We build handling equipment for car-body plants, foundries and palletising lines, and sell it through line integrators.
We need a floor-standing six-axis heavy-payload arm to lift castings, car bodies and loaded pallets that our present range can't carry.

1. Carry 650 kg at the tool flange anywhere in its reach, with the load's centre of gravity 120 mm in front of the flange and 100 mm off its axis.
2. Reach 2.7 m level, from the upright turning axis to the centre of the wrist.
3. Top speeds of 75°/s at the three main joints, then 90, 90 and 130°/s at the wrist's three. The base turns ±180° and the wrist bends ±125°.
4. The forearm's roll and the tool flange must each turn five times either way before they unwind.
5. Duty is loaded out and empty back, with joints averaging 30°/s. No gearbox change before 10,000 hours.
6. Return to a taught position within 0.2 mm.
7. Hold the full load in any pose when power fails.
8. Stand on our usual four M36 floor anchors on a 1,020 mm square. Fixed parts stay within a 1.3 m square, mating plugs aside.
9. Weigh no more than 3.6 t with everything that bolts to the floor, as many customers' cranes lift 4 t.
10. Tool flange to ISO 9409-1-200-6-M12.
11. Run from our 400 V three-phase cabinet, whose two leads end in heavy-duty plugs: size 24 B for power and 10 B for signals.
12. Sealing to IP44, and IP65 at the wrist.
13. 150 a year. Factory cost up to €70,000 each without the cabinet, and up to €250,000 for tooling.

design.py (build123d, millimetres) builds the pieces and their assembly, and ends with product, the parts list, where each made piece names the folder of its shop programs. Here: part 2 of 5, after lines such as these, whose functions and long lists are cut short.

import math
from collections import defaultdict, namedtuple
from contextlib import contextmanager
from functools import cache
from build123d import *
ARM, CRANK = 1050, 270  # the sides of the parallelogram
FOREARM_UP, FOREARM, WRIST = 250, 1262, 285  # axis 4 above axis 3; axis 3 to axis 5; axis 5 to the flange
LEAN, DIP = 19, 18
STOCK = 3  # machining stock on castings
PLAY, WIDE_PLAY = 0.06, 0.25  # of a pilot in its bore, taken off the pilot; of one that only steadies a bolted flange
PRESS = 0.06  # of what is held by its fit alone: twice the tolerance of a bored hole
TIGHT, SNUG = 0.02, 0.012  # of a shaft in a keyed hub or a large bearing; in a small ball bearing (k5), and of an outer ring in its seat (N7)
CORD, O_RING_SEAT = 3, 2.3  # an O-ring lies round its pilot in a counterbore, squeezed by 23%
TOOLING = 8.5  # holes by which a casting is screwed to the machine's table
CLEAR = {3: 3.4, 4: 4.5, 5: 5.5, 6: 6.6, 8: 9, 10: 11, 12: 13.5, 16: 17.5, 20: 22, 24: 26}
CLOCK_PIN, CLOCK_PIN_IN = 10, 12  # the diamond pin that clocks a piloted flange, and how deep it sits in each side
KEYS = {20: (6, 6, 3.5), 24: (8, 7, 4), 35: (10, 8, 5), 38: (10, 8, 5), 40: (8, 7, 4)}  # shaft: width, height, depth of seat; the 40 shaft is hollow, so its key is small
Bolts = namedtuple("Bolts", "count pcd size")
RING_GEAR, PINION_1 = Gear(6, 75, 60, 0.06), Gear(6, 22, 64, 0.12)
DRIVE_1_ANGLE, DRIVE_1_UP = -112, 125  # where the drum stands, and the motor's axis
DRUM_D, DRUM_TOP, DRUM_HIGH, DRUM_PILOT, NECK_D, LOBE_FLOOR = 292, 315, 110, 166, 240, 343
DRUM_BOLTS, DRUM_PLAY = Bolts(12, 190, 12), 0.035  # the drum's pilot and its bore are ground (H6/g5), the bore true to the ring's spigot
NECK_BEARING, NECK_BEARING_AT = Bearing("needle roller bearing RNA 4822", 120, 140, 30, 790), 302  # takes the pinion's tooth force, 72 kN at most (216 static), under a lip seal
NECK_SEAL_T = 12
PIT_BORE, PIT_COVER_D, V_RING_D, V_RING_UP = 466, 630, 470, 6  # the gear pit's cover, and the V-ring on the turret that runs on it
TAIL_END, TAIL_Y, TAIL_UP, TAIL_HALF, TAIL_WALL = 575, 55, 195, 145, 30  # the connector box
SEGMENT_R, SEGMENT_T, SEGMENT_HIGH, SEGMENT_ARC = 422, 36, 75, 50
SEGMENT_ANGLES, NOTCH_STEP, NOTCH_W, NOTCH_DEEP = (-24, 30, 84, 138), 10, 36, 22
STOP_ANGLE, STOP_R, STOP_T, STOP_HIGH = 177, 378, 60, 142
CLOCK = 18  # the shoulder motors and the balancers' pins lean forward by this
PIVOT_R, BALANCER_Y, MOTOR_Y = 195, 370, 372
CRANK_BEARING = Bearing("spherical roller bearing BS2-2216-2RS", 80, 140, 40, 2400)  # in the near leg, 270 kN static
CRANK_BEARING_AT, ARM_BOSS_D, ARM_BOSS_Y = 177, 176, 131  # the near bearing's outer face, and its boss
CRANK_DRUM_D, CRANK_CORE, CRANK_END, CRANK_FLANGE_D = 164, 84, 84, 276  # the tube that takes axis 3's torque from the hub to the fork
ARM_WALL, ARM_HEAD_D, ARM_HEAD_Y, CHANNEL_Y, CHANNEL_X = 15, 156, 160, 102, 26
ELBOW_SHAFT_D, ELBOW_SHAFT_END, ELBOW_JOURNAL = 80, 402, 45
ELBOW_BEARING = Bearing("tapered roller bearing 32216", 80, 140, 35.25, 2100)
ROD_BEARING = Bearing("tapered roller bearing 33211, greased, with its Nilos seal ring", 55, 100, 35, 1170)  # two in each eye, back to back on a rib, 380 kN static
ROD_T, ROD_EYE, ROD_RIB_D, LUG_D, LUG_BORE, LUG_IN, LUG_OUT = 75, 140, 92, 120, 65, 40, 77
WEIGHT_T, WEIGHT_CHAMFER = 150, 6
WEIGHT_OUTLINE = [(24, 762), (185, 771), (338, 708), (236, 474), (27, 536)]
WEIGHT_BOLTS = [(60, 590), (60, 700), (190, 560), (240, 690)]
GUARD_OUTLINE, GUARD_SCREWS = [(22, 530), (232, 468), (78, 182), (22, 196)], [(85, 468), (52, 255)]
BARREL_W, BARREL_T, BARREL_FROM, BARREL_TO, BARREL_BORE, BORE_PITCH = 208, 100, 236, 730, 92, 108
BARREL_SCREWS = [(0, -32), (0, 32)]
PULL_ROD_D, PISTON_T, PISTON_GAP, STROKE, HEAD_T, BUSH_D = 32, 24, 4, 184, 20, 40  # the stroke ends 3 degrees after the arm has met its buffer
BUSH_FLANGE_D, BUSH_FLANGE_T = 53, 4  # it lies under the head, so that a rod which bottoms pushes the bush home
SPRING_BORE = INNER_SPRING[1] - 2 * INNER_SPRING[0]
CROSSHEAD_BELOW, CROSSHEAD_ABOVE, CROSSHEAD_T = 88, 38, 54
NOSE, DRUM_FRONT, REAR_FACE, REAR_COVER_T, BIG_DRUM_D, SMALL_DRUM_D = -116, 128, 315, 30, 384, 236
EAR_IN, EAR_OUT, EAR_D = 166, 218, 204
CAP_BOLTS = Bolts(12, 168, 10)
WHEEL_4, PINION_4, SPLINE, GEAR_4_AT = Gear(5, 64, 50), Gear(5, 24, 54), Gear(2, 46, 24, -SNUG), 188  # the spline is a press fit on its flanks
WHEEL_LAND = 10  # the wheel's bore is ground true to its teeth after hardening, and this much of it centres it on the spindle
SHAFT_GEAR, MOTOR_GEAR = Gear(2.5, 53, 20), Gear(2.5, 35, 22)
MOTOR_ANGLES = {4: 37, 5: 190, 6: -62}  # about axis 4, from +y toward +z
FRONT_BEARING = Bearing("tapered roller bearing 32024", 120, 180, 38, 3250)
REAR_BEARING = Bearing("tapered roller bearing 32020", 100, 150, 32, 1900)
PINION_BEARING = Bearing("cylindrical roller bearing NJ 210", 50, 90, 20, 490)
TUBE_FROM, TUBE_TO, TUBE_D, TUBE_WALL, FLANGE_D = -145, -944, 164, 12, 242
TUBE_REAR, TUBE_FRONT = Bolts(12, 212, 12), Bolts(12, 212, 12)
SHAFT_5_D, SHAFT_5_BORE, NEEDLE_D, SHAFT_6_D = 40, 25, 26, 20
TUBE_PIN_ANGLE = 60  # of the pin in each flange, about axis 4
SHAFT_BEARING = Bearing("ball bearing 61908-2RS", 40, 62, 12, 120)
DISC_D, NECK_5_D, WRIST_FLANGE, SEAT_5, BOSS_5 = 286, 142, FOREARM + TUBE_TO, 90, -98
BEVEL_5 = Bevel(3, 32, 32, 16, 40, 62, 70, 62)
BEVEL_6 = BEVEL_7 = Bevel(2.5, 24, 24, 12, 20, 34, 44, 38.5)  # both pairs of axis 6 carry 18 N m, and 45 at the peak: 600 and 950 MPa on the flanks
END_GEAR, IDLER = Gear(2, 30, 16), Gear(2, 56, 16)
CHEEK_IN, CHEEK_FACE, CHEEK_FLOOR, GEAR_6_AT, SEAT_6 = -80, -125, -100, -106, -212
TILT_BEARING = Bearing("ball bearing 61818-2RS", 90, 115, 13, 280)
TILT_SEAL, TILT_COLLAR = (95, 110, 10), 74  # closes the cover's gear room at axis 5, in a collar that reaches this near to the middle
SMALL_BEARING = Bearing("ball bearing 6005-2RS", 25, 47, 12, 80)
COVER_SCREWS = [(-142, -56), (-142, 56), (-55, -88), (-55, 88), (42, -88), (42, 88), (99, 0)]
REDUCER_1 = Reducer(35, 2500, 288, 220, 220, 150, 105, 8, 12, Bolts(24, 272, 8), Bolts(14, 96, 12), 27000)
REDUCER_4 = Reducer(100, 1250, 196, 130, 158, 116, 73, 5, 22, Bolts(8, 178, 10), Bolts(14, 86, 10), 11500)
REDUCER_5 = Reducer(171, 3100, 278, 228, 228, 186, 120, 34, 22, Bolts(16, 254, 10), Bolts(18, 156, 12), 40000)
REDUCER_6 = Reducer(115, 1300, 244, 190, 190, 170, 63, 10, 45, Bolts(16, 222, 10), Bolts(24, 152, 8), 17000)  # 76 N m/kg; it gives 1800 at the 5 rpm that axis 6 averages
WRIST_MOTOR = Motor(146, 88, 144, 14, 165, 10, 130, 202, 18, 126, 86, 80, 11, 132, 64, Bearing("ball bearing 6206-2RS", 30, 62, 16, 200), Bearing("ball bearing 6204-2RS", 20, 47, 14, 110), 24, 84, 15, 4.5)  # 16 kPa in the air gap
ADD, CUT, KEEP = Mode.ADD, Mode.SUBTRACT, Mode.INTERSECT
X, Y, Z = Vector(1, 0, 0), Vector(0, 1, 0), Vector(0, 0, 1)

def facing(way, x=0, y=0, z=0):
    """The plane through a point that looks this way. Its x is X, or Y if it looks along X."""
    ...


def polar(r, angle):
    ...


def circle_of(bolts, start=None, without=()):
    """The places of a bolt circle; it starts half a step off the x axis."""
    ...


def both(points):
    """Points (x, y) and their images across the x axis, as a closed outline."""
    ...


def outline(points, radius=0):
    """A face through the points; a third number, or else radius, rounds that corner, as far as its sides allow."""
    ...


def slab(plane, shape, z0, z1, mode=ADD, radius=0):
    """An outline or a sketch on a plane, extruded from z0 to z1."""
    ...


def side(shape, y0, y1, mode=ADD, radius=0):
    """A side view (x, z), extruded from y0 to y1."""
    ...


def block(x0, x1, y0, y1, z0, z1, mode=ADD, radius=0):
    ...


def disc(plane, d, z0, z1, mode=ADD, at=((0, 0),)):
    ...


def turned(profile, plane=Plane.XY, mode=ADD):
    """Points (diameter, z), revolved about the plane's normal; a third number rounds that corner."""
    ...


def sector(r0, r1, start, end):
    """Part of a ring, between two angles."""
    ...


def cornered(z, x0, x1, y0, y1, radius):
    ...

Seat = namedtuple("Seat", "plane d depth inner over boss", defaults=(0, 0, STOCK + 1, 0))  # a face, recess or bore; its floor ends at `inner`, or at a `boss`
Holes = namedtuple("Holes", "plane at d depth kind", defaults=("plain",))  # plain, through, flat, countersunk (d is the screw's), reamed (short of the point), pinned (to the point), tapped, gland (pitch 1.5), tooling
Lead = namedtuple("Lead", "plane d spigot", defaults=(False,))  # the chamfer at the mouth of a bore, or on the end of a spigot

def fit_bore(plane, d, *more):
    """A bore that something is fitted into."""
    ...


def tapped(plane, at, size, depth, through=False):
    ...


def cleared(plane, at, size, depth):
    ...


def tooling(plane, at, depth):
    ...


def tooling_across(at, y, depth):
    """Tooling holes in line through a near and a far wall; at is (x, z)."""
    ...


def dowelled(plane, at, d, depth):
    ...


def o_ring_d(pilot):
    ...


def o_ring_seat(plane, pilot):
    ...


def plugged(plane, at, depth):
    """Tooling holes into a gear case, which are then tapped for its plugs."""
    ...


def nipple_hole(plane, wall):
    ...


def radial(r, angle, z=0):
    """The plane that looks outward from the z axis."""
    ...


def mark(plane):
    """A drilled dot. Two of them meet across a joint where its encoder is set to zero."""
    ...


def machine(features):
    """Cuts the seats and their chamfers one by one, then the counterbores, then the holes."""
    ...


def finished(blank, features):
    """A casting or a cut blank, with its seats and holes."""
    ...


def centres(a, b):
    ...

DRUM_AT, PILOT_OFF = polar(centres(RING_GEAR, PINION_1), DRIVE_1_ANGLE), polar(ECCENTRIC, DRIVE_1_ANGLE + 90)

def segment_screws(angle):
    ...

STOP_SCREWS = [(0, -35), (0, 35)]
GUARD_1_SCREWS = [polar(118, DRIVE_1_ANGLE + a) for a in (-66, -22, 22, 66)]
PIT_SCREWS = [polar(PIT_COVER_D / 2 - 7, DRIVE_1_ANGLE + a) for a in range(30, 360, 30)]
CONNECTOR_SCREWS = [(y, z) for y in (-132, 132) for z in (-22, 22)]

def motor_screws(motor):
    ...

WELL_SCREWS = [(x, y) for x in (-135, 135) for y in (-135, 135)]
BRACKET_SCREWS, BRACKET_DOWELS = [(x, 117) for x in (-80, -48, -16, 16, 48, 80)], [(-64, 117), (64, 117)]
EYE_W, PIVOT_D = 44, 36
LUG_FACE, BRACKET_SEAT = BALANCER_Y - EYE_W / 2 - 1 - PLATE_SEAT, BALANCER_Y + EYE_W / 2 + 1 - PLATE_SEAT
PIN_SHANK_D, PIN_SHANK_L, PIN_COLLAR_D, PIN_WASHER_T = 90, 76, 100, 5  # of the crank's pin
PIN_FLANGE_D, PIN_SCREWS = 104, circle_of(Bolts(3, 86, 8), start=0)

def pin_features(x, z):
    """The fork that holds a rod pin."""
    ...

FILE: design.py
# ================================================================ elbow housing and forearm
def motor_at(axis):
    """Where a wrist motor stands on the rear cover: y, and z from axis 4."""
    return polar(centres(WHEEL_4, PINION_4) if axis == 4 else centres(SHAFT_GEAR, MOTOR_GEAR), MOTOR_ANGLES[axis])


AXIS_4 = facing(X, z=FOREARM_UP)
DRIVE_4 = facing(X, 0, motor_at(4)[0], FOREARM_UP + motor_at(4)[1])
SMALL_DRUM_FRONT = 112
REAR_SCREWS = [polar(179, a) for a in (82, 110, 140, 226, 252, 334, 358)] + [tuple(Vector(motor_at(4)) + Vector(polar(109, a)))[:2] for a in (-25, 15, 65, 100)]
REAR_DOWELS, REAR_PORTS = [polar(179, a) for a in (125, 239)], [(-20, 125), (-62, -135)]  # the ports fill and drain the gear case
REAR_SEAT = 132  # of the spindle's rear bearing
PINION_CAP_BOLTS = Bolts(12, 112, 6)
LABEL_PADS = [(-64, -32, 150, 225), (-55, 78, 107, 136)]  # on the near side: x from and to, z from and to
ELBOW_CLIP = Plane((160, -212, 70), -Z, -Y)  # of the wrist's cables
INDEX_AT, INDEX_SCREWS = (-100, -128, FOREARM_UP - 10), [(0, -22), (0, 22)]


@cache
def elbow_room():
    with BuildPart() as room:
        turned([(0, NOSE - 10), (164, NOSE - 10), (164, NOSE + 62), (206, NOSE + 72, 6), (262, 92, 10), (140, 104, 6), (136, REAR_SEAT + 34),
                (186, REAR_SEAT + 34, 4), (196, REAR_SEAT + 4, 10), (296, REAR_SEAT + 10, 10), (312, REAR_SEAT + 34, 6), (350, REAR_SEAT + 34, 12), (350, REAR_FACE - 34), (334, REAR_FACE - 26), (334, REAR_FACE + 10), (0, REAR_FACE + 10)], AXIS_4)
        turned([(0, SMALL_DRUM_FRONT - 10), (80, SMALL_DRUM_FRONT - 10), (80, REAR_SEAT + 32), (200, REAR_SEAT + 32, 10), (200, REAR_FACE + 10), (0, REAR_FACE + 10)], DRIVE_4)
        disc(Plane.XZ, ROD_EYE + 25, -LUG_IN - 10, LUG_IN + 10, CUT, at=[(CRANK, 0)])  # the wall over the rod's eye
    return room.part


def web(more=0):
    """The body between the ears and the nose."""
    return loft([cornered(40, -92, 134, -EAR_OUT + 6 - more, EAR_OUT - 6 + more, 10), cornered(100, -98, 140, -EAR_OUT + 10 - more, EAR_OUT - 10 + more, 14),
                 Pos(0, 0, 256) * outline(both([(-92, 108 + more), (136, 160 + more)]), 14)], ruled=True)


@cache
def web_room():
    with BuildPart() as room:
        loft([cornered(114, -72, 112, -178, 178, 20), Pos(0, 0, 215) * outline(both([(-68, 118), (112, 150)]), 20)], ruled=True)
        block(-40, 80, -110, 110, 80, 125, radius=20)
        turned([(0, NOSE), (236, NOSE), (296, 100), (296, 140), (0, 140)], AXIS_4, CUT)
    return room.part


@cache
def elbow_casting():
    with BuildPart() as housing:
        turned([(0, NOSE - STOCK), (FLANGE_D, NOSE - STOCK), (FLANGE_D, NOSE + 26, 3), (228, NOSE + 30, 6), (300, DRUM_FRONT - 18, 16), (BIG_DRUM_D, DRUM_FRONT + 4, 14),
                (BIG_DRUM_D, REAR_FACE + STOCK), (0, REAR_FACE + STOCK)], AXIS_4)
        turned([(0, SMALL_DRUM_FRONT - STOCK), (140, SMALL_DRUM_FRONT - STOCK), (146, SMALL_DRUM_FRONT + 4), (SMALL_DRUM_D, SMALL_DRUM_FRONT + 4, 12), (SMALL_DRUM_D, REAR_FACE + STOCK), (0, REAR_FACE + STOCK)], DRIVE_4)
        slab(AXIS_4, [(30, 170), (30, 189), (67.5, 180, 36), (92, 215), (100, 180)], DRUM_FRONT + 20, REAR_FACE - 8)  # the blend between the two drums
        web()
        for x0, x1, z0, z1 in LABEL_PADS:
            with BuildPart():
                web(3)
                side([(x0, z0), (x1, z0), (x1, z1), (x0, z1)], -EAR_OUT, -100, KEEP, radius=3)
        turned([(0, -30), (26, -30), (22, 0, 6), (0, 0)], facing(-Y, 136, -192, 160))  # the boss where the web meets the drum
        side([(126, 46), (176, 56), (176, 84), (126, 98)], ELBOW_CLIP.origin.Y, -190, radius=8)
        disc(Plane.XZ, EAR_D, -EAR_OUT - STOCK, EAR_OUT + STOCK)
        side([(-60, -150), (-60, 96), (100, 96, 20), (160, 40), (160, -150)], -EAR_IN, EAR_IN, CUT)
        slab(Plane.YZ, [(-EAR_IN, -150), (EAR_IN, -150), (EAR_IN, 96, 24), (-EAR_IN, 96, 24)], -200, -60, CUT)  # the arch between the ears
        disc(Plane.XZ, EAR_D + 2, -EAR_IN, EAR_IN, CUT)
        for y0, y1 in ((-LUG_OUT - STOCK, -LUG_IN), (LUG_IN, LUG_OUT)):
            side([(DRUM_FRONT - 4, 100), (DRUM_FRONT + 8, 60), (CRANK - 43, -40), (CRANK + 42, 20), (CRANK + 42, 90)], y0, y1)  # each lug runs on as a rib to the bearing's wall
            disc(Plane.XZ, LUG_D, -y1, -y0, at=[(CRANK, 0)])
        # their roots: a saddle between them, and a wide radius outside
        side([(DRUM_FRONT + 9, 72), (DRUM_FRONT + 9, 59.5), (156, 40, 20), (CRANK - 50, 40), (CRANK - 50, 72)], -LUG_IN - 1, LUG_IN + 1)
        for s in (-1, 1):
            slab(Plane.YZ, [(s * 70, 56), (s * (LUG_OUT + STOCK), 56), (s * (LUG_OUT + 9), 66, 20), (s * 140, 122), (s * 70, 100)], DRUM_FRONT + 12, CRANK + 42)
        disc(Plane.XZ, ROD_EYE + 5, -LUG_IN, LUG_IN, CUT, at=[(CRANK, 0)])
        block(192, 298, -122, -68, 380, 456, radius=6)  # pad for the user's equipment
        block(-114, -86, INDEX_AT[1], -100, INDEX_AT[2] - 36, INDEX_AT[2] + 36, radius=3)  # pad of the axis 4 index
        add(elbow_room(), mode=CUT)
        add(web_room(), mode=CUT)
    return housing.part


def elbow_features():
    nose, rear, front = facing(-X, NOSE, 0, FOREARM_UP), AXIS_4.offset(REAR_FACE), Plane(DRIVE_4.offset(SMALL_DRUM_FRONT).origin, Y, -X)
    features = [
        Seat(nose, FLANGE_D + 30, 0, 150),
        *fit_bore(nose, FRONT_BEARING.d - SNUG, 16 + FRONT_BEARING.width, 150),
        Seat(rear, BIG_DRUM_D + 4, 0, 320),
        Seat(DRIVE_4.offset(REAR_FACE), SMALL_DRUM_D + 4, 0, 180),
        *fit_bore(AXIS_4.offset(REAR_SEAT + 34), REAR_BEARING.d - SNUG, 34, 126),
        tapped(rear, REAR_SCREWS, 8, 16),
        dowelled(rear, REAR_DOWELS, 10, 18),
        Seat(front, 146, 0, 70, over=20),
        Seat(front, PINION_BEARING.d - SNUG, 26 + PINION_BEARING.width, 70),
        *o_ring_seat(front, PINION_BEARING.d),
        tapped(front, circle_of(PINION_CAP_BOLTS), 6, 12),
        tapped(facing(-Y, *INDEX_AT), INDEX_SCREWS, 6, 12),
        tapped(facing(Z, 245, -95, 456), [(-35, 0), (35, 0)], 10, 12),
        tooling(facing(X, 298), [(-95, 431)], 107),
        tapped(ELBOW_CLIP, [(0, 0)], 8, 22, through=True),
        tooling(facing(X, CRANK + 42), [(-58, 50), (58, 50)], 90), tooling(facing(-X, DRUM_FRONT + 10), [(-58, -50), (58, -50)], 90),
        *tooling_across([(-84, 76), (116, 60)], EAR_OUT - 4, 50),
        *tooling_across([(212, 34)], LUG_OUT + STOCK, 42),
    ]
    for s in (-1, 1):
        ear = facing(Y * s, y=s * EAR_OUT)
        features += [Seat(ear, EAR_D + 4, 0, 120), Seat(ear, ELBOW_BEARING.d - SNUG, EAR_OUT - EAR_IN + 1), *o_ring_seat(ear, ELBOW_BEARING.d), tapped(ear, circle_of(CAP_BOLTS), 10, 20)]
    return features + pin_features(CRANK, 0)


def make_elbow_housing():
    return finished(elbow_casting(), elbow_features())


TUBE_L = TUBE_FROM - TUBE_TO


TUBE_PILOT, HOLDER_D, HOLDER_T = 150, 160, 10


def clock_pin(s):
    """The place of a flange's dowel on a face that looks toward the elbow (1) or the wrist (-1)."""
    return [polar(TUBE_REAR.pcd / 2, s * TUBE_PIN_ANGLE)]


def clock_hole(face, s, more=0):
    return dowelled(face, clock_pin(s), CLOCK_PIN, CLOCK_PIN_IN + more)


@cache
def forearm_casting():
    """z runs from the rear flange toward the wrist."""
    end, bore = TUBE_L, TUBE_D - 2 * TUBE_WALL
    with BuildPart() as tube:
        turned([(bore, -STOCK), (FLANGE_D, -STOCK), (FLANGE_D, 30, 3), (186, 30, 2), (186, 46, 30), (TUBE_D + 4, 92, 200), (TUBE_D, end - 24, 9),
                (FLANGE_D, end - 24, 3), (FLANGE_D, end + STOCK), (bore, end + STOCK)])
    return tube.part


def forearm_features():
    rear, front, clamps = facing(-Z), facing(Z, z=TUBE_L), circle_of(Bolts(4, 212, 0), start=0)
    return [Seat(rear, FLANGE_D + 4, 0, 130), Seat(rear, TUBE_PILOT, 6, 130), Seat(front, FLANGE_D + 4, 0, 130), *fit_bore(front, HOLDER_D, HOLDER_T / 2, 130),
            *o_ring_seat(rear, TUBE_PILOT), clock_hole(rear, 1, 1), clock_hole(front, -1), cleared(rear, circle_of(TUBE_REAR), 12, 31), cleared(front, circle_of(TUBE_FRONT), 12, 25),
            *(f for end, t in ((rear, 31), (front, 25)) for f in (Holes(end.offset(STOCK), clamps, 16, 11, "plain"), tooling(end, clamps, t)))]


def make_forearm():
    return finished(forearm_casting(), forearm_features())


# ================================================================ wrist
DOME, WRIST_PORTS, TILT_PORTS = 68, [(-42, -42), (-42, 42)], [(0, -42), (0, 42)]  # tooling holes, plugged for good
# Each of the wrist's three gear rooms is filled and drained from outside: on the disc's rim, behind the last reducer, and in the cover.
RIM_PORTS = [Plane((x, 8, z), Y, (x, 0, z)) for x, z in (polar(DISC_D / 2 - 0.5, a) for a in (120, 240))]
POCKET_PORTS, COVER_PORT = [facing(Z * s, -184, 0, s * 96) for s in (-1, 1)], (-30, 0)
RETAINER_SCREWS, RETAINER_D, RETAINER_T = circle_of(Bolts(3, 56, 4), start=0), 66, 3  # the plates that take the short shafts' thrust
BUFFER_5_AT = (268, 100)  # x, and the height of its seat


@cache
def wrist_casting():
    with BuildPart() as body:
        turned([(0, -SEAT_5 - STOCK), (REDUCER_5.d, -SEAT_5 - STOCK), (REDUCER_5.d, -34), (DISC_D, -30, 4), (DISC_D, 6, 6), (DISC_D - 22, 14, 8), (236, 50, 70), (150, DOME, 20),
                (TILT_SEAL[0] + 2 * STOCK, DOME), (TILT_SEAL[0] + 2 * STOCK, STOCK - BOSS_5), (0, STOCK - BOSS_5)], Plane.XZ)
        turned([(0, 60), (NECK_5_D, 60), (NECK_5_D, 236, 30), (196, WRIST_FLANGE - 34, 12), (202, WRIST_FLANGE - 26), (FLANGE_D, WRIST_FLANGE - 26, 4),
                (FLANGE_D, WRIST_FLANGE + STOCK), (0, WRIST_FLANGE + STOCK)], facing(X))
        side(both([(232, 60), (238, BUFFER_5_AT[1]), (296, BUFFER_5_AT[1])]), -34, 34)
        turned([(0, -SEAT_5 - 10), (REDUCER_5.pilot - 2 * STOCK, -SEAT_5 - 10), (REDUCER_5.pilot - 2 * STOCK, -54), (236, -44, 8), (236, 6, 20), (196, 40, 30), (100, 48), (0, 48)], Plane.XZ, CUT)
        turned([(0, 40), (112, 40), (112, 272, 20), (146, 300, 10), (146, WRIST_FLANGE + 10), (0, WRIST_FLANGE + 10)], facing(X), CUT)
        disc(Plane.XZ, 62, BEVEL_6.back + 1, 52)  # the shoulder of the centre shaft's inner bearing
        disc(Plane.XZ, 34, 0, 10 - BOSS_5, CUT)
    return body.part


def wrist_features():
    flange, far, near = facing(X, WRIST_FLANGE), facing(Y, y=SEAT_5), facing(-Y, y=BOSS_5)
    return [
        Seat(flange, FLANGE_D + 4, 0, 136), Seat(flange, HOLDER_D, HOLDER_T / 2, 136), *o_ring_seat(flange, HOLDER_D), tapped(flange, circle_of(TUBE_FRONT), 12, 27, through=True), clock_hole(flange, 1, 1),
        Seat(far, REDUCER_5.d + 6, 0, REDUCER_5.pilot - 12), Seat(far, REDUCER_5.pilot, SEAT_5 - 46), *o_ring_seat(far, REDUCER_5.pilot), tapped(far, circle_of(REDUCER_5.case_bolts), 10, 21),
        Seat(near, 106, 0, 30), Seat(near.offset(-TILT_BEARING.width), 132, over=18, boss=TILT_BEARING.bore + TIGHT), *fit_bore(near, SMALL_BEARING.d - SNUG, 48, 30), Seat(near.offset(-48), 42, 6, over=0),
        Seat(facing(-Y, y=1 - TILT_COLLAR), TILT_SEAL[0] + 41, over=14, boss=TILT_SEAL[0]), Lead(near.offset(-TILT_BEARING.width), TILT_SEAL[0], spigot=True),
        Lead(near, TILT_BEARING.bore + TIGHT, spigot=True), tapped(near, RETAINER_SCREWS, 4, 9), *(tapped(port, [(0, 0)], 10, 26, through=True) for port in RIM_PORTS), mark(facing(-Y, 124, -NECK_5_D / 2)),
        *(tapped(facing(Z * s, BUFFER_5_AT[0], 0, s * BUFFER_5_AT[1]), [(0, -16), (0, 16)], 8, 12) for s in (-1, 1)),
        tooling(facing(-Y, y=-34), [(250, -89), (250, 89)], 68), *plugged(facing(-Y, y=-DOME), WRIST_PORTS, 24),
    ]


def make_wrist_body():
    return finished(wrist_casting(), wrist_features())


def cover_outline(less=0):
    return outline(both([(-162 + less, 72 - less, 14), (-62, 107 - less, 140), (114 - less, 112 - less, 98 - less)]))


IDLER_AT = -centres(END_GEAR, IDLER)
CROSS_AT = 2 * IDLER_AT
SIDE_ARM_IN, SIDE_ARM_T = SEAT_5 - REDUCER_5.flange_at + REDUCER_5.length - 3, 25
SIDE_ARM_HALF, SIDE_ARM_DOWELS = 98, [(CROSS_AT, z) for z in (-48, 48)]
SIDE_ARM_SCREWS = [(CROSS_AT, 0), *((x, z) for x in (-178, -142) for z in (-80, 80))]
CASE_6_BOLTS = circle_of(REDUCER_6.case_bolts, without=(0, 6, 7, 8, 9, 15))  # the cheek and the bridge cover the others


@cache
def tilt_casting():
    with BuildPart() as housing:
        turned([(0, 126), (110, 126), (192, 178, 10), (198, 197), (REDUCER_6.d - 2, 197, 2), (REDUCER_6.d - 2, STOCK - SEAT_6), (0, STOCK - SEAT_6)], facing(-X))
        side(both([(-196, 52), (-140, 52)]), -90, SIDE_ARM_IN + STOCK, radius=8)
        side(both([(-196, SIDE_ARM_HALF), (-116, SIDE_ARM_HALF)]), 104, SIDE_ARM_IN + STOCK, radius=12)
        turned([(0, -200), (DISC_D + 8, -200), (DISC_D + 8, 10), (DISC_D - 22, 22), (DISC_D - 22, 40), (DISC_D - 10, 50), (DISC_D - 10, 120), (0, 120)], Plane.XZ, CUT)
        # the pocket of the last bevel pair, open toward the reducer
        slab(facing(X), [(-46, -36), (36, -36), (36, 36), (-46, 36)], SEAT_6 - 10, CROSS_AT, CUT, radius=10)
        turned([(0, 17), (50, 17), (69, 27), (56, 36), (40, 36), (40, 46), (0, 46)], facing(-Y, CROSS_AT), CUT)
        side(cover_outline(), CHEEK_FACE - STOCK, CHEEK_IN)
        turned([(0, TILT_COLLAR), (128, TILT_COLLAR, 2), (136, 1 - CHEEK_IN), (0, 1 - CHEEK_IN)], Plane.XZ)
        side(both([(SEAT_6 - STOCK + 0.5, 42), (-150, 62)]), CHEEK_FACE - STOCK, CHEEK_IN, radius=4)
        for x, d in ((0, 128), (IDLER_AT, 124), (CROSS_AT, 68)):
            disc(Plane.XZ, d, -CHEEK_FLOOR, 140, CUT, at=[(x, 0)])
    return housing.part


def tilt_features():
    flange, cheek, floor, far = facing(-X, SEAT_6), facing(-Y, y=CHEEK_FACE), facing(-Y, y=CHEEK_FLOOR), facing(Y, y=SIDE_ARM_IN)
    cross = facing(-Y, CROSS_AT, CHEEK_FLOOR)
    return [
        Seat(flange, 300, 0, 170), Seat(flange, REDUCER_6.pilot, REDUCER_6.flange_at + 1, 36),
        *o_ring_seat(flange, REDUCER_6.pilot), cleared(flange, CASE_6_BOLTS, REDUCER_6.case_bolts.size, 16),
        Seat(facing(-Y, -48, CHEEK_FACE), 350, 0, 0), Seat(floor, TILT_SEAL[1], 1 - CHEEK_FLOOR - TILT_COLLAR), *fit_bore(floor, TILT_BEARING.d - SNUG, BOSS_5 - CHEEK_FLOOR + TILT_BEARING.width, 100),
        Lead(facing(-Y, y=BOSS_5 + TILT_BEARING.width), TILT_SEAL[1]),
        Seat(cross, SMALL_BEARING.d - SNUG, 50, 30), Seat(cross.offset(-50), 42, 5, over=0),
        Seat(cross, RETAINER_D + 1, BOSS_5 - CHEEK_FLOOR, 36), Lead(facing(-Y, CROSS_AT, BOSS_5), SMALL_BEARING.d - SNUG), tapped(facing(-Y, CROSS_AT, BOSS_5), RETAINER_SCREWS, 4, 9),
        Holes(floor, [(IDLER_AT, 0)], 20, 21, "reamed"), tapped(cheek, COVER_SCREWS, 6, 12),
        Seat(facing(Y, CROSS_AT, SIDE_ARM_IN), 240, 0, 0), tapped(far, SIDE_ARM_SCREWS, 16, 28), dowelled(far, SIDE_ARM_DOWELS, 16, 26),
        *(f for port in POCKET_PORTS for f in (Holes(port.offset(4), [(0, 0)], 14, 2.8), Holes(port, [(0, 0)], TOOLING, 62, "through"), tapped(port, [(0, 0)], 10, 14))),
        mark(facing(X, 114, CHEEK_IN - 8)),
        *plugged(facing(-Y, IDLER_AT, CHEEK_FLOOR), TILT_PORTS, 20),
    ]


def make_tilt_housing():
    return finished(tilt_casting(), tilt_features())


COVER_SEAT = 10  # of its screws, above the joint face


@cache
def wrist_cover_casting():
    """z runs outward from the joint face."""
    with BuildPart() as cover:
        slab(Plane.XY, cover_outline(), -STOCK, 8)
        loft([Pos(0, 0, 8) * cover_outline(), Pos(0, 0, 32) * outline(both([(-124, 54, 12), (-50, 70, 120), (86, 74, 60)]))], ruled=True)
        fillet(cover.faces().sort_by(Axis.Z)[-1].edges(), 8)
        loft([Pos(0, 0, z) * outline(both([(-238 + e, 46 - e, 42 - e), (-150, 68 - e, 1)])) for z, e in ((-STOCK, 0), (19, 3))], ruled=True)
        loft([cornered(18, -230, -150, -15, 15, 6), cornered(27, -226, -146, -10, 10, 4)], ruled=True)
        loft([Pos(0, 0, z) * outline(both([(-124 + e, 50 - e, 10), (-60, 66 - e, 60), (70 - e, 62 - e, 50 - e)])) for z, e in ((-STOCK, 0), (24, 10))], ruled=True, mode=CUT)
        turned([(0, -STOCK), (36, -STOCK), (32, 8, 3), (0, 8)], facing(Z, CROSS_AT), CUT)
    return cover.part


def wrist_cover_features():
    return [Seat(facing(-Z, -60), 380, 0, 0), Holes(facing(Z, z=32), COVER_SCREWS, 12, 32 - COVER_SEAT, "flat"), cleared(facing(Z, z=COVER_SEAT), COVER_SCREWS, 6, COVER_SEAT + 1),
            tapped(facing(Z, z=32), [COVER_PORT], 10, 8, through=True), mark(facing(Z, -219, 0, 27))]


def make_wrist_cover():
    return finished(wrist_cover_casting(), wrist_cover_features())


# ================================================================ pieces cut from plate
def cut_plate(face, thickness, features=()):
    with BuildPart() as plate:
        slab(Plane.XY, face, 0, thickness)
        machine(features)
    return plate.part


def pierced(face, *holes):
    """A flat outline less round holes, given as (diameter, places)."""
    return face.cut(*(Pos(x, y) * Face(Wire.make_circle(d / 2)) for d, at in holes for x, y in at)).faces()[0]


def side_arm_outline():
    return outline(both([(-196, SIDE_ARM_HALF, 12), (104, 104, 102)]))


def side_arm_features():
    top = facing(Z, z=SIDE_ARM_T)
    return [*fit_bore(facing(-Z), REDUCER_5.carrier, 3), cleared(top, circle_of(REDUCER_5.out_bolts), 12, SIDE_ARM_T + 1), cleared(top, SIDE_ARM_SCREWS, 16, SIDE_ARM_T + 1),
            Holes(top, SIDE_ARM_DOWELS, 16, SIDE_ARM_T + 1, "reamed"), tooling(top, [(-120, -45), (-120, 45)], SIDE_ARM_T + 1)]


def make_side_arm():
    return cut_plate(side_arm_outline(), SIDE_ARM_T, side_arm_features())


def retainer_outline():
    return pierced(Face(Wire.make_circle(RETAINER_D / 2)), (40, [(0, 0)]), (CLEAR[4], RETAINER_SCREWS))


def make_bearing_retainer():
    return cut_plate(retainer_outline(), RETAINER_T)


ROD_EYES = [(0, 0), (0, ARM)]


def rod_outline():
    with BuildSketch() as rod:
        add(outline([(-52, 40, 0), (52, 0, 0), (60, 90, 200), (114, 380, 400), (114, 560, 400), (96, 775, 400), (56, ARM - 70, 200), (50, ARM, 0), (-52, ARM - 40, 0), (0, 830, 200), (-10, 220, 200)]))
        with Locations(ROD_EYES):
            Circle(ROD_EYE / 2)
    return pierced(rod.faces()[0], (ROD_RIB_D, ROD_EYES))


def rod_features():
    top = facing(Z, z=ROD_T)
    seats = [f for _, y in ROD_EYES for face in (facing(Z, 0, y, ROD_T), facing(-Z, 0, y)) for f in fit_bore(face, ROD_BEARING.d - TIGHT, ROD_BEARING.width, ROD_RIB_D - 4)]
    return [*seats, cleared(top, WEIGHT_BOLTS[:2], 20, ROD_T + 1), tapped(top, GUARD_SCREWS, 10, 18), tapped(facing(-Z), [(x, -y) for x, y in GUARD_SCREWS], 10, 18),
            tooling(top, [(20, 130), (62, 380), (30, 900)], ROD_T + 1)]


def make_rod():
    return cut_plate(rod_outline(), ROD_T, rod_features())


def weight_outline():
    return outline(WEIGHT_OUTLINE, 16)


def filler_outline():
    return outline([(120, 767), *WEIGHT_OUTLINE[1:4], (120, 508)], 16)


def near_weight_features():
    return [tapped(facing(-Z), [(x, -y) for x, y in WEIGHT_BOLTS], 20, 45)]


def far_weight_features():
    return [cleared(facing(-Z), [(x, -y) for x, y in WEIGHT_BOLTS], 20, WEIGHT_T + 1)]


def filler_features():
    return [cleared(facing(Z, z=ROD_T), WEIGHT_BOLTS[2:], 20, ROD_T + 1)]


def counterweight(outer, features):
    """Its outer face, the top (-1) or the bottom (0) of the plate, has its edge broken."""
    with BuildPart() as weight:
        slab(Plane.XY, weight_outline(), 0, WEIGHT_T)
        chamfer(weight.faces().sort_by(Axis.Z)[outer].edges(), WEIGHT_CHAMFER)
        machine(features)
    return weight.part


def make_near_counterweight():
    return counterweight(-1, near_weight_features())


def make_far_counterweight():
    return counterweight(0, far_weight_features())


def make_counterweight_filler():
    return cut_plate(filler_outline(), ROD_T, filler_features())


GUARD_T, BRACKET_T, WELL_COVER_T, PINION_COVER_T, CONNECTOR_PLATE_T, INDEX_T = 6, 15, 6, 5, 5, 6
PIVOT_SCREWS, LIFTING_EYE, DRESS_SCREWS = [(0, -27), (0, 27)], (58, 254), [(46, 182), (67, 163), (88, 143)]  # the last are for the user's hose bracket

GREASE_1_AT = polar(centres(RING_GEAR, PINION_1) + 70, DRIVE_1_ANGLE)  # over the pinion's teeth
BOARD_SCREWS, BOARD_AT, BOARD_SIZE, WELL_HOLE = [(x, y) for x in (-24, 24) for y in (-64, 64)], (100, 0), (60, 140, 1.6), 46
BOX_SIZE, BOX_WALL, BOX_SCREWS = (80, 160, 60), 3, [(x, y) for x in (-34.5, 34.5) for y in (-74.5, 74.5)]  # the brake board's box, under the well cover
BRAKE_PLUGS = {axis: 19 * (axis - 3.5) for axis in range(1, 7)}  # along the board's edge
SOCKETS = {"Power socket": (-55, 130), "Signal socket": (72, 83)}  # Han 24 B and 10 B bulkhead housings: the place on the plate, and the pitch of the screws


def socket_screws(pitch):
    return [(x * pitch / 2, y * 16) for x in (-1, 1) for y in (-1, 1)]


def guard_outline():
    return pierced(outline(GUARD_OUTLINE, 22), (CLEAR[10], GUARD_SCREWS))


def make_rod_guard():
    return cut_plate(guard_outline(), GUARD_T)


def bracket_outline():
    plate = outline([(-104, 104, 6), (104, 104, 6), (108, 132, 20), (82, 190, 30), (90, 276, 22), (50, 292, 22), (0, 248, 30), (-32, 244, 22), (-104, 134, 10)])
    return pierced(plate, (22, [LIFTING_EYE]), (PIVOT_D - 6, [(0, PIVOT_R)]))


def bracket_features():
    top = facing(Z, z=BRACKET_T)
    return [*fit_bore(facing(Z, 0, PIVOT_R, BRACKET_T), PIVOT_D, BRACKET_T + 1), Seat(facing(Z, *LIFTING_EYE, BRACKET_T), 36, 2, 18),
            cleared(top, BRACKET_SCREWS, 10, BRACKET_T + 1), Holes(top, BRACKET_DOWELS, 8, BRACKET_T + 1, "reamed"), tapped(top, DRESS_SCREWS, 10, BRACKET_T + 1, through=True),
            tapped(facing(Z, 0, PIVOT_R, BRACKET_T), PIVOT_SCREWS, 6, BRACKET_T + 1, through=True), tooling(top, [(-58, 160), DRESS_SCREWS[1]], BRACKET_T + 1)]


def make_balancer_bracket():
    return cut_plate(bracket_outline(), BRACKET_T, bracket_features())


def pinion_cover_outline():
    """It closes the gear pit all round, on flange sealant; the V-ring's track is left bare and greased."""
    with BuildSketch() as cover:
        Circle(PIT_COVER_D / 2)
        with Locations(DRUM_AT):
            Circle(NECK_D / 2 + 10)
    return pierced(cover.faces()[0], (PIT_BORE, [(0, 0)]), (CLEAR[5], PIT_SCREWS), (CLEAR[6], [(DRUM_AT[0] + x, DRUM_AT[1] + y) for x, y in GUARD_1_SCREWS]))


def pinion_cover_features():
    return [nipple_hole(facing(Z, *GREASE_1_AT, PINION_COVER_T), PINION_COVER_T)]


def make_pinion_cover():
    return cut_plate(pinion_cover_outline(), PINION_COVER_T, pinion_cover_features())


def well_cover_outline():
    board = [(BOARD_AT[0] + x, BOARD_AT[1] + y) for x, y in BOARD_SCREWS + BOX_SCREWS]
    return pierced(outline(both([(178, 100), (150, 178), (-150, 178), (-178, 100)]), 30), (WELL_HOLE, [(0, 0)]), (CLEAR[10], WELL_SCREWS), (CLEAR[4], board))


def make_well_cover():
    return cut_plate(well_cover_outline(), WELL_COVER_T)


def connector_plate_outline():
    plate = outline(both([(TAIL_HALF, 35), (-TAIL_HALF, 35)]), 8).cut(*(outline(both([(x + pitch / 2 - 9, 17), (x - pitch / 2 + 9, 17)]), 3) for x, pitch in SOCKETS.values())).faces()[0]
    return pierced(plate, (CLEAR[6], CONNECTOR_SCREWS))


def connector_plate_features():
    return [tapped(facing(Z, x, 0, CONNECTOR_PLATE_T), socket_screws(pitch), 4, CONNECTOR_PLATE_T + 1, through=True) for x, pitch in SOCKETS.values()]


def make_connector_plate():
    return cut_plate(connector_plate_outline(), CONNECTOR_PLATE_T, connector_plate_features())


def index_outline():
    return pierced(outline([(-26, -34), (3, -34), (12, -12), (12, 12), (3, 34), (-26, 34), (-26, 5, 0), (-19, 0, 0), (-26, -5, 0)], 3), (CLEAR[6], INDEX_SCREWS))


def make_index_plate():
    return cut_plate(index_outline(), INDEX_T)


def rear_cover_outline():
    with BuildSketch() as cover:
        Circle(BIG_DRUM_D / 2)
        with Locations(motor_at(4)):
            Circle(SMALL_DRUM_D / 2)
        with Locations(motor_at(5), motor_at(6)):
            RectangleRounded(WRIST_MOTOR.across + 8, WRIST_MOTOR.across + 8, 16)
    return pierced(cover.faces()[0], (WRIST_MOTOR.pilot - 8, [motor_at(a) for a in MOTOR_ANGLES]))


def rear_cover_features():
    top = facing(Z, z=REAR_COVER_T)
    features = [cleared(top, REAR_SCREWS, 8, REAR_COVER_T + 1), Holes(top, REAR_DOWELS, 10, REAR_COVER_T + 1, "reamed"), tapped(top, REAR_PORTS, 10, REAR_COVER_T + 1, through=True),
                tapped(facing(-Z, *motor_at(4)), circle_of(REDUCER_4.case_bolts), 10, 21)]
    for axis in MOTOR_ANGLES:
        seat = facing(Z, *motor_at(axis), REAR_COVER_T)
        features += [Seat(seat, WRIST_MOTOR.pilot, REAR_COVER_T + 1), *o_ring_seat(seat, WRIST_MOTOR.pilot), tapped(seat, motor_screws(WRIST_MOTOR), 10, 20)]
    return features + [tooling(top, [polar(182, a) for a in (96, 265, 346)], REAR_COVER_T + 1)]


def make_rear_cover():
    return cut_plate(rear_cover_outline(), REAR_COVER_T, rear_cover_features())


def stop_block_outline():
    return outline([(-82, 0, 0), (82, 0, 0), (82, 12, 3), (70, 12), (48, STOP_HIGH), (-48, STOP_HIGH), (-70, 12), (-82, 12, 3)], 8)


def stop_block_features():
    return [tapped(facing(-Y, z=STOP_T / 2), [(y, 0) for _, y in STOP_SCREWS], 16, 30)]


def make_stop_block():
    return cut_plate(stop_block_outline(), STOP_T, stop_block_features())


@cache
def stop_segment_casting():
    with BuildPart() as segment:
        slab(Plane.XY, sector(SEGMENT_R - SEGMENT_T, SEGMENT_R, -SEGMENT_ARC / 2, SEGMENT_ARC / 2), -STOCK, SEGMENT_HIGH)
        fillet(segment.edges().group_by(Axis.Z)[-1], 8)
        for k in (-1.5, -0.5, 0.5, 1.5):
            notch = both([(SEGMENT_HIGH + 5, NOTCH_W / 2 + 8, 0), (SEGMENT_HIGH - NOTCH_DEEP, NOTCH_W / 2, 8)])
            slab(Plane((0, 0, 0), Z, (*polar(1, k * NOTCH_STEP), 0)), notch, 300, 500, CUT)
    return segment.part


def stop_segment_features():
    return [Seat(facing(-Z, SEGMENT_R - 30), 380, 0, 0), cleared(facing(Z, z=SEGMENT_HIGH - NOTCH_DEEP), segment_screws(0), 12, SEGMENT_HIGH)]


def make_stop_segment():
    return finished(stop_segment_casting(), stop_segment_features())


# ================================================================ balancer (z along it, from its lower pin)
BORES = [(-BORE_PITCH / 2, 0), (BORE_PITCH / 2, 0)]
PIVOT = Vector(*polar(PIVOT_R, 90 + CLOCK))
ELBOW = Vector(*polar(ARM, 90 + LEAN))
BALANCER_L = (ELBOW - PIVOT).length
PISTON_TOP = BARREL_FROM + PISTON_GAP + PISTON_T
SPRING_L = BARREL_TO - PISTON_TOP
FOOT_PLATE_T, EYE_D, EYE_BUSH_D, CROSSHEAD_BUSH_D = 18, 76, 44, 53
BORE_NIPPLES, EYE_NIPPLE = [facing(-Z, x, -28, BARREL_FROM - FOOT_PLATE_T) for x in (-70, 70)], facing(-X, -EYE_D / 2, 0, 0)
CROSSHEAD_NIPPLE = facing(Z, z=CROSSHEAD_ABOVE)


def barrel_outline(more=0):
    with BuildSketch() as section:
        SlotOverall(BARREL_W + 2 * more, BARREL_T + 2 * more)
    return section.faces()[0]


def barrel_section():
    return pierced(barrel_outline(), (BARREL_BORE, BORES))


def barrel_features():
    return [tapped(plane, BARREL_SCREWS, 16, 36) for plane in (facing(-Z), facing(Z, z=BARREL_TO - BARREL_FROM))]


def make_balancer_barrel():
    return cut_plate(barrel_section(), BARREL_TO - BARREL_FROM, barrel_features())


def balancer_head_features():
    seats = [f for x, y in BORES for f in (Seat(facing(-Z, x, y), BUSH_D, HEAD_T + 1), Seat(facing(-Z, x, y), BUSH_FLANGE_D + 0.4, BUSH_FLANGE_T), Lead(facing(-Z, x, y, BUSH_FLANGE_T), BUSH_D))]
    return [*seats, cleared(facing(Z, z=HEAD_T), BARREL_SCREWS, 16, HEAD_T + 1)]


def balancer_head_outline():
    return pierced(barrel_outline(), (BUSH_D - 6, BORES))


def make_balancer_head():
    return cut_plate(balancer_head_outline(), HEAD_T, balancer_head_features())


@cache
def balancer_foot_casting():
    under = BARREL_FROM - FOOT_PLATE_T
    with BuildPart() as foot:
        slab(Plane.XY, barrel_outline(7), under, BARREL_FROM + STOCK)
        fillet(foot.edges().group_by(Axis.Z)[0], 5)
        side([(-88, under + 4), (88, under + 4), (34, 8), (-34, 8)], -EYE_W / 2 + 2, EYE_W / 2 - 2)
        for y0, y1 in ((-30, -8), (8, 30)):
            side([(-70, under - 1), (70, under - 1), (28, 52), (-28, 52)], y0, y1, CUT, radius=8)
        disc(Plane.XZ, EYE_D, -EYE_W / 2 - STOCK, EYE_W / 2 + STOCK)
    return foot.part


def balancer_foot_features():
    top = facing(Z, z=BARREL_FROM)
    return [Seat(top, BARREL_W + 20, 0, 0), *(Seat(facing(Y * s, y=s * EYE_W / 2), EYE_D + 2, 0, 36) for s in (-1, 1)), *fit_bore(facing(-Y, y=-EYE_W / 2), EYE_BUSH_D, EYE_W + 1),
            cleared(top, BARREL_SCREWS, 16, FOOT_PLATE_T + 1), *(nipple_hole(plane, FOOT_PLATE_T) for plane in BORE_NIPPLES), nipple_hole(EYE_NIPPLE, (EYE_D - EYE_BUSH_D) / 2)]


def make_balancer_foot():
    return finished(balancer_foot_casting(), balancer_foot_features())


CROSSHEAD_SOCKET, CROSSHEAD_COLLAR = 60, 58


@cache
def crosshead_casting():
    """The origin lies on axis 3."""
    with BuildPart() as head:
        for x, _ in BORES:
            turned([(0, -CROSSHEAD_BELOW - STOCK), (CROSSHEAD_COLLAR, -CROSSHEAD_BELOW - STOCK), (CROSSHEAD_COLLAR, 30 - CROSSHEAD_BELOW, 2), (CROSSHEAD_T - 4, 34 - CROSSHEAD_BELOW, 2),
                    (CROSSHEAD_T - 2, CROSSHEAD_ABOVE - 6, 5), (0, CROSSHEAD_ABOVE - 6)], facing(Z, x))
        side([(-BORE_PITCH / 2, -66), (BORE_PITCH / 2, -66), (BORE_PITCH / 2, 26), (0, CROSSHEAD_ABOVE + 4, 40), (-BORE_PITCH / 2, 26)], -20, 20)
        block(-BORE_PITCH / 2, BORE_PITCH / 2, -23, 23, -82, -46)
        disc(Plane.XZ, 72, -CROSSHEAD_T / 2 - STOCK, CROSSHEAD_T / 2 + STOCK)
    return head.part


def crosshead_features():
    features = [*(Seat(facing(Y * s, y=s * CROSSHEAD_T / 2), 76, 0, 40) for s in (-1, 1)), *fit_bore(facing(-Y, y=-CROSSHEAD_T / 2), CROSSHEAD_BUSH_D, CROSSHEAD_T + 1)]
    for x, _ in BORES:
        under = facing(-Z, x, 0, -CROSSHEAD_BELOW)
        features += [Seat(under, CROSSHEAD_COLLAR + 4, 0, 0), *fit_bore(under, PULL_ROD_D, CROSSHEAD_SOCKET, 0)]
    top = facing(Z, z=CROSSHEAD_ABOVE - 6)
    return features + [Holes(top, BORES, 26, 16, "flat"), cleared(top.offset(-16), BORES, 16, 46),
                       Holes(CROSSHEAD_NIPPLE.offset(4), [(0, 0)], 14, 4, "flat"), nipple_hole(CROSSHEAD_NIPPLE, CROSSHEAD_ABOVE - CROSSHEAD_BUSH_D / 2)]


def make_crosshead():
    return finished(crosshead_casting(), crosshead_features())


# ================================================================ turned pieces: outside and bore as (diameter, z) from the low end up
Round = namedtuple("Round", "outside bore features keys grooves fillets", defaults=((), (), (), (), ()))  # keys: (shaft diameter, z of the middle, length); fillets: (diameter, z, radius)
Groove = namedtuple("Groove", "mouth floor z0 z1")  # the diameters of its mouth and floor
CIRCLIPS = {100: (102, 2.5, 3.4), 62: (63.6, 2, 2.8), 47: (48.6, 2, 2.4)}  # plain snap rings, by bore: the groove's diameter, the ring's thickness and width


def is_seat(d):
    """A shaft's seats are a little over a whole size."""
    return 0.005 < d % 1 < 0.07


def steps(z0, *lengths, chamfer=1):
    """Diameters that follow one another from z0, as (diameter, z where it ends), with a chamfer at both ends and a lead-in onto each seat; a negative chamfer for a bore."""
    points, z = [], z0
    for (before, _), (d, end), (after, _) in zip(lengths[:1] + lengths, lengths, lengths[1:] + lengths[-1:]):
        up, down = (chamfer > 0 and is_seat(d) and d > other + 2 for other in (before, after))
        points += [(d - 1, z), (d, z + 0.5)] if up else [(d, z)]
        points += [(d, end - 0.5), (d - 1, end)] if down else [(d, end)]
        z = end
    (d0, _), (d1, _), c = points[0], points[-1], abs(chamfer)
    return [(d0 - 2 * chamfer, z0), (d0, z0 + c), *points[1:-1], (d1, z - c), (d1 - 2 * chamfer, z)] if c else points


def bored(z0, *lengths, chamfer=0.5):
    return steps(z0, *lengths, chamfer=-chamfer)


def round_profile(piece):
    (_, z0), (_, z1) = piece.outside[0], piece.outside[-1]
    rounded = {corner[:2]: corner for corner in piece.fillets}
    return [*(rounded.get(p, p) for p in piece.outside), *(piece.bore[::-1] or [(0, z1), (0, z0)])]


def circlip_groove(bore, z):
    """In front of a bearing that begins at z."""
    floor, t, _ = CIRCLIPS[bore]
    return Groove(bore, floor, z - t - 0.15, z)


def cut_grooves(grooves):
    for mouth, floor, z0, z1 in grooves:
        air = mouth + math.copysign(1, mouth - floor)
        turned([(floor, z0), (air, z0), (air, z1), (floor, z1)], mode=CUT)


def keyseats(keys):
    for d, z, length in keys:
        width, _, deep = KEYS[d]
        with BuildSketch() as slot:
            SlotOverall(length, width)
        slab(Plane((d / 2 - deep, 0, z), Z, X), slot.sketch, 0, 20, CUT)


def key_top(d):
    _, high, deep = KEYS[d]
    return d / 2 - deep + high


def keyway_top(d):
    return key_top(d) + 0.3


def over_key(hub, bore, z, size):
    """The hole of a set screw that bears on a hub's key."""
    return tapped(facing(X, hub / 2, 0, z), [(0, 0)], size, (hub - bore) / 2, through=True)


def end_hole(z, size=6):
    return tapped(facing(Z, z=z), [(0, 0)], size, 2 * size + 1)


def keyway(d, z0, z1):
    block(0, keyway_top(d), -KEYS[d][0] / 2, KEYS[d][0] / 2, z0, z1, CUT)


def lathe_piece(piece):
    with BuildPart() as part:
        turned(round_profile(piece))
        cut_grooves(piece.grooves)
        keyseats(piece.keys)
        machine(piece.features)
    return part.part


RUNNING = 0.12  # of a pin in a bush, which closes by 0.05 when it is pressed in


def bush(bore, d, length):
    """Grease from the nipple runs round its groove, and through three holes onto the pin."""
    holes = [Holes(radial(d / 2 - 1, a, length / 2), [(0, 0)], 3, (d - bore) / 2, "through") for a in (0, 120, 240)]
    return Round(steps(0, (d + PRESS, length), chamfer=0.8), bored(0, (bore, length)), holes, grooves=[Groove(d + PRESS, d - 2, length / 2 - 3, length / 2 + 3)])


NECK_SEAT = NECK_BEARING_AT - DRUM_TOP + DRUM_HIGH
DRUM_END, PILOT_BLANK = NECK_SEAT + NECK_BEARING.width + NECK_SEAL_T, DRUM_PILOT + 0.45  # the pilot is turned to this, then ground off centre
NECK_NIPPLE = radial(DRUM_D / 2, 0, 83)  # its grease rises through the needles, and out under the seal's lip
DRUM = Round(steps(0, (DRUM_D, DRUM_HIGH), (PILOT_BLANK, DRUM_END)),
             bored(0, (o_ring_d(REDUCER_1.body), O_RING_SEAT), (REDUCER_1.body, 87), (NECK_BEARING.d - 10, NECK_SEAT), (NECK_BEARING.d - TIGHT, DRUM_END)),
             [cleared(facing(Z, z=DRUM_HIGH), circle_of(REDUCER_1.case_bolts), 8, DRUM_HIGH + 1), tapped(facing(Z, *PILOT_OFF, DRUM_HIGH), circle_of(DRUM_BOLTS), 12, 24, through=True),
              Holes(NECK_NIPPLE, [(0, 0)], 5, (DRUM_D - REDUCER_1.body) / 2 + 1, "through"), tapped(NECK_NIPPLE, [(0, 0)], 6, 8)])
ZEROING_PIN = Round(steps(-25, (20 + 2 * TIGHT, 0), (30, 78), chamfer=1.5))
PIVOT_PIN = Round(steps(31, (PIVOT_D - RUNNING, BRACKET_SEAT + BRACKET_T), (68, BRACKET_SEAT + BRACKET_T + 5)), (), [cleared(facing(Z, z=BRACKET_SEAT + BRACKET_T + 5), PIVOT_SCREWS, 6, 6)])
PIN_COLLAR_TO = CRANK_BEARING_AT - CRANK_END - CRANK_BEARING.width
CRANK_PIN = Round(steps(-PIN_SHANK_L, (PIN_SHANK_D + PRESS, 0), (PIN_COLLAR_D, PIN_COLLAR_TO), (CRANK_BEARING.bore + TIGHT, PIN_COLLAR_TO + CRANK_BEARING.width - 0.5), chamfer=1.5), (),
                  [tapped(facing(Z, z=PIN_COLLAR_TO + CRANK_BEARING.width - 0.5), [(0, 0)], 10, 24)])  # 110 MPa at the crank's face at the drive's peak
CRANK_WASHER = Round(steps(0, (96, PIN_WASHER_T)), (), [cleared(facing(Z, z=PIN_WASHER_T), [(0, 0)], 10, PIN_WASHER_T + 1)])
EYE_BUSH, CROSSHEAD_BUSH = bush(PIVOT_D, EYE_BUSH_D, EYE_W), bush(ELBOW_JOURNAL, CROSSHEAD_BUSH_D, CROSSHEAD_T)
GUIDE_BUSH = Round(steps(-22, (SPRING_BORE - 0.5, 0), (BUSH_FLANGE_D, BUSH_FLANGE_T), (BUSH_D + PRESS, HEAD_T + 4), chamfer=0.5), bored(-22, (PULL_ROD_D, HEAD_T + 4)))
PULL_ROD_TOP = BALANCER_L - CROSSHEAD_BELOW + CROSSHEAD_SOCKET - PISTON_TOP
PULL_ROD = Round(steps(0, (SPRING_BORE - 3, SPRING_L - 22 - STROKE), (PULL_ROD_D - RUNNING, PULL_ROD_TOP)), (), [tapped(facing(-Z), [(0, 0)], 16, 36), tapped(facing(Z, z=PULL_ROD_TOP), [(0, 0)], 16, 36)])
PISTON = Round(steps(0, (BARREL_BORE - 0.6, PISTON_T)), bored(0, (26, 16), (CLEAR[16], PISTON_T)))
CROSSHEAD_IN = BALANCER_Y - CROSSHEAD_T / 2 - 0.5
ELBOW_BEARING_AT = 168
ELBOW_BEARING_OUT = ELBOW_BEARING_AT + ELBOW_BEARING.width
ELBOW_SHAFT = Round(steps(-ELBOW_SHAFT_END, (ELBOW_JOURNAL - RUNNING, -CROSSHEAD_IN), (70, -ELBOW_BEARING_OUT), (ELBOW_SHAFT_D + TIGHT, ELBOW_BEARING_OUT), (70, CROSSHEAD_IN), (ELBOW_JOURNAL - RUNNING, ELBOW_SHAFT_END)),
                    (), [tapped(facing(Z * s, z=s * ELBOW_SHAFT_END), [(0, 0)], 12, 26) for s in (-1, 1)])
# The spacer is the bearing's inner grease shield too; the cap's spigot is faced to suit on assembly, which sets the preload.
ELBOW_SPACER = Round(steps(0, (ELBOW_BEARING.d - 0.6, ELBOW_BEARING_AT - ARM_HEAD_Y - 0.8), (96, ELBOW_BEARING_AT - ARM_HEAD_Y), chamfer=0.3), bored(0, (ELBOW_SHAFT_D + 0.2, ELBOW_BEARING_AT - ARM_HEAD_Y)))
CAP_NIPPLE = facing(Z, 59.5, 0, 24)
ELBOW_CAP = Round(steps(ELBOW_BEARING_OUT - EAR_OUT, (ELBOW_BEARING.d - WIDE_PLAY, 0), (190, 14), (132, 24), (108, 30)), bored(ELBOW_BEARING_OUT - EAR_OUT, (126, 0), (74, 20), (90, 30)),
                  [cleared(facing(Z, z=14), circle_of(CAP_BOLTS), 10, 15), nipple_hole(CAP_NIPPLE, 24)])
END_WASHER = Round(steps(0, (60, 8)), bored(0, (CLEAR[12], 8)))
# A screw draws the sleeve onto the pin, and clamps both cones and their spacer against the pin's shoulder. The spacer is faced to suit, which sets the preload
SLEEVE_L, SLEEVE_FLOOR, ROD_SPACER_L = LUG_OUT - ROD_T / 2, 8, ROD_T - 2 * ROD_BEARING.width
ROD_PIN_END = SLEEVE_FLOOR + 0.5 - 2 * LUG_OUT
ROD_PIN = Round(steps(ROD_PIN_END, (ROD_BEARING.bore + SNUG, -SLEEVE_L), (LUG_BORE - PLAY, 0), (PIN_FLANGE_D, 9), chamfer=0.5), (),
                [cleared(facing(Z, z=9), PIN_SCREWS, 8, 10), tapped(facing(-Z, z=ROD_PIN_END), [(0, 0)], 12, 26)])
ROD_SLEEVE = Round(steps(0, (LUG_BORE - PLAY, SLEEVE_L), chamfer=0.5), [*bored(0, (ROD_BEARING.bore + PLAY, SLEEVE_L - SLEEVE_FLOOR), (0, SLEEVE_L))[:4], (0, SLEEVE_L)],
                   [cleared(facing(Z, z=SLEEVE_L), [(0, 0)], 12, SLEEVE_FLOOR + 1)])
ROD_SPACER = Round(steps(0, (LUG_BORE, ROD_SPACER_L), chamfer=0.5), bored(0, (ROD_BEARING.bore + 0.2, ROD_SPACER_L)))
PINION_CAP = Round(steps(-26, (PINION_BEARING.d - PLAY, 0), (128, 7)), [(80, -26), (80, -4), (0, -4), (0, 7)], [cleared(facing(Z, z=7), circle_of(PINION_CAP_BOLTS), 6, 8)])
SPINDLE_END, SPINDLE_BOLTS, SPLINE_D = GEAR_4_AT + WHEEL_4.width, Bolts(12, 75, 6), SPLINE.module * (SPLINE.teeth + 2)
FRONT_BEARING_AT = NOSE + 16
FRONT_SEAT, FRONT_SEAT_TO, SPINDLE_FILLET = FRONT_BEARING.bore + TIGHT, FRONT_BEARING_AT + FRONT_BEARING.width, 2  # the bearing's corner clears 2.5
# Cast in 42CrMo4, and tapered from bearing to bearing without a step. Its fillet at the front bearing sees 169 MPa standing and 236 in a start, against 330 that the steel bears for good.
SPINDLE = Round([*steps(TUBE_FROM - 5, (TUBE_PILOT - PLAY, TUBE_FROM), (FLANGE_D, NOSE - 3), (140, FRONT_BEARING_AT), (FRONT_SEAT, FRONT_SEAT_TO))[:-2], (FRONT_SEAT, FRONT_SEAT_TO), (118.5, FRONT_SEAT_TO + 6),
                 *steps(REAR_SEAT - 14, (106, REAR_SEAT - 4), (REAR_BEARING.bore + TIGHT, GEAR_4_AT + WHEEL_LAND), (SPLINE_D, SPINDLE_END))[2:]],
                [(54, TUBE_FROM - 5), *bored(TUBE_FROM - 5, (54, SPINDLE_END - SHAFT_BEARING.width), (SHAFT_BEARING.d - SNUG, SPINDLE_END))[2:]],
                [tapped(facing(-Z, z=TUBE_FROM), circle_of(TUBE_REAR), 12, 27, through=True), clock_hole(facing(-Z, z=TUBE_FROM), -1), tapped(facing(Z, z=SPINDLE_END), circle_of(SPINDLE_BOLTS), 6, 15),
                 *(mark(radial(FLANGE_D / 2, a, NOSE - 9)) for a in range(100, 225, 5))],  # the marks of the axis 4 scale
                grooves=[Groove(SPLINE_D, SPLINE_D - 10, GEAR_4_AT + WHEEL_LAND, SPINDLE_END - SPLINE.width)],  # the hob runs out here
                fillets=[(140, NOSE - 3, SPINDLE_FILLET), (FRONT_SEAT, FRONT_BEARING_AT, SPINDLE_FILLET)])
WHEEL_SPACER_L = GEAR_4_AT - REAR_SEAT - REAR_BEARING.width
WHEEL_SPACER = Round(steps(0, (120, WHEEL_SPACER_L), chamfer=0.5), bored(0, (REAR_BEARING.bore + 0.2, WHEEL_SPACER_L)))  # faced to suit, which sets the bearings' preload
SPINDLE_PLATE = Round(steps(0, (120, 12)), bored(0, (56, 3), (62, 12)), [cleared(facing(Z, z=12), circle_of(SPINDLE_BOLTS), 6, 13)])
SHAFT_SPACER_L = 13
SHAFT_SPACER = Round(steps(0, (48, SHAFT_SPACER_L), chamfer=0.5), bored(0, (SHAFT_5_D + 0.2, SHAFT_SPACER_L)))  # faced to suit, which sets the bevel gears' mesh
HOLDER_END, HOLDER_TAIL = BEVEL_5.back + SHAFT_SPACER_L, WRIST_FLANGE + 60  # a bearing at each: the outer shaft then whirls at 4400 rpm, and runs at 2600
HOLDER_SEAL = 8  # room behind the rear bearing for the seal of the bevel gears' room
PINION_HOLDER = Round(steps(HOLDER_END, (78, WRIST_FLANGE - HOLDER_T / 2), (HOLDER_D - PLAY, WRIST_FLANGE + HOLDER_T / 2), (84, HOLDER_TAIL + HOLDER_SEAL)),
                      bored(HOLDER_END, (SHAFT_BEARING.d - SNUG, HOLDER_END + SHAFT_BEARING.width), (54, HOLDER_TAIL - SHAFT_BEARING.width), (SHAFT_BEARING.d - SNUG, HOLDER_TAIL + HOLDER_SEAL)))
GEAR_5_AT, GEAR_6_REAR = 262, 286  # the gears on the rear ends of the long shafts
THRUST_T, NEEDLE_SEAT, SHAFT_LEAD = 5.75, 46, 0.4  # the axial bearings, with their hardened washers, and the needle bearings' seats at the ends of the outer shaft
# It keeps the inner shaft from whirling. The room between the two shafts is packed with grease, and has a lip seal at each end
STEADY_BUSH = Round(steps(0, (SHAFT_5_BORE - 0.4, 30), chamfer=0.5), bored(0, (SHAFT_6_D + PLAY, 30)), grooves=[Groove(SHAFT_5_BORE - 0.4, 23, 11, 19)])
SHAFT_5_FROM, SHAFT_5_TO, SHAFT_6_FROM = BEVEL_6.back + THRUST_T + 0.1 - FOREARM, GEAR_6_REAR - THRUST_T - 0.1, 22 - FOREARM
SHAFT_5 = Round(steps(SHAFT_5_FROM, (SHAFT_5_D, SHAFT_5_TO), chamfer=SHAFT_LEAD),
                bored(SHAFT_5_FROM, (NEEDLE_D, SHAFT_5_FROM + NEEDLE_SEAT), (SHAFT_5_BORE, SHAFT_5_TO - NEEDLE_SEAT), (NEEDLE_D, SHAFT_5_TO), chamfer=SHAFT_LEAD), (),
                [(SHAFT_5_D, SHAFT_5_FROM + 11, 18), (SHAFT_5_D, GEAR_5_AT + 2.5, 25)])
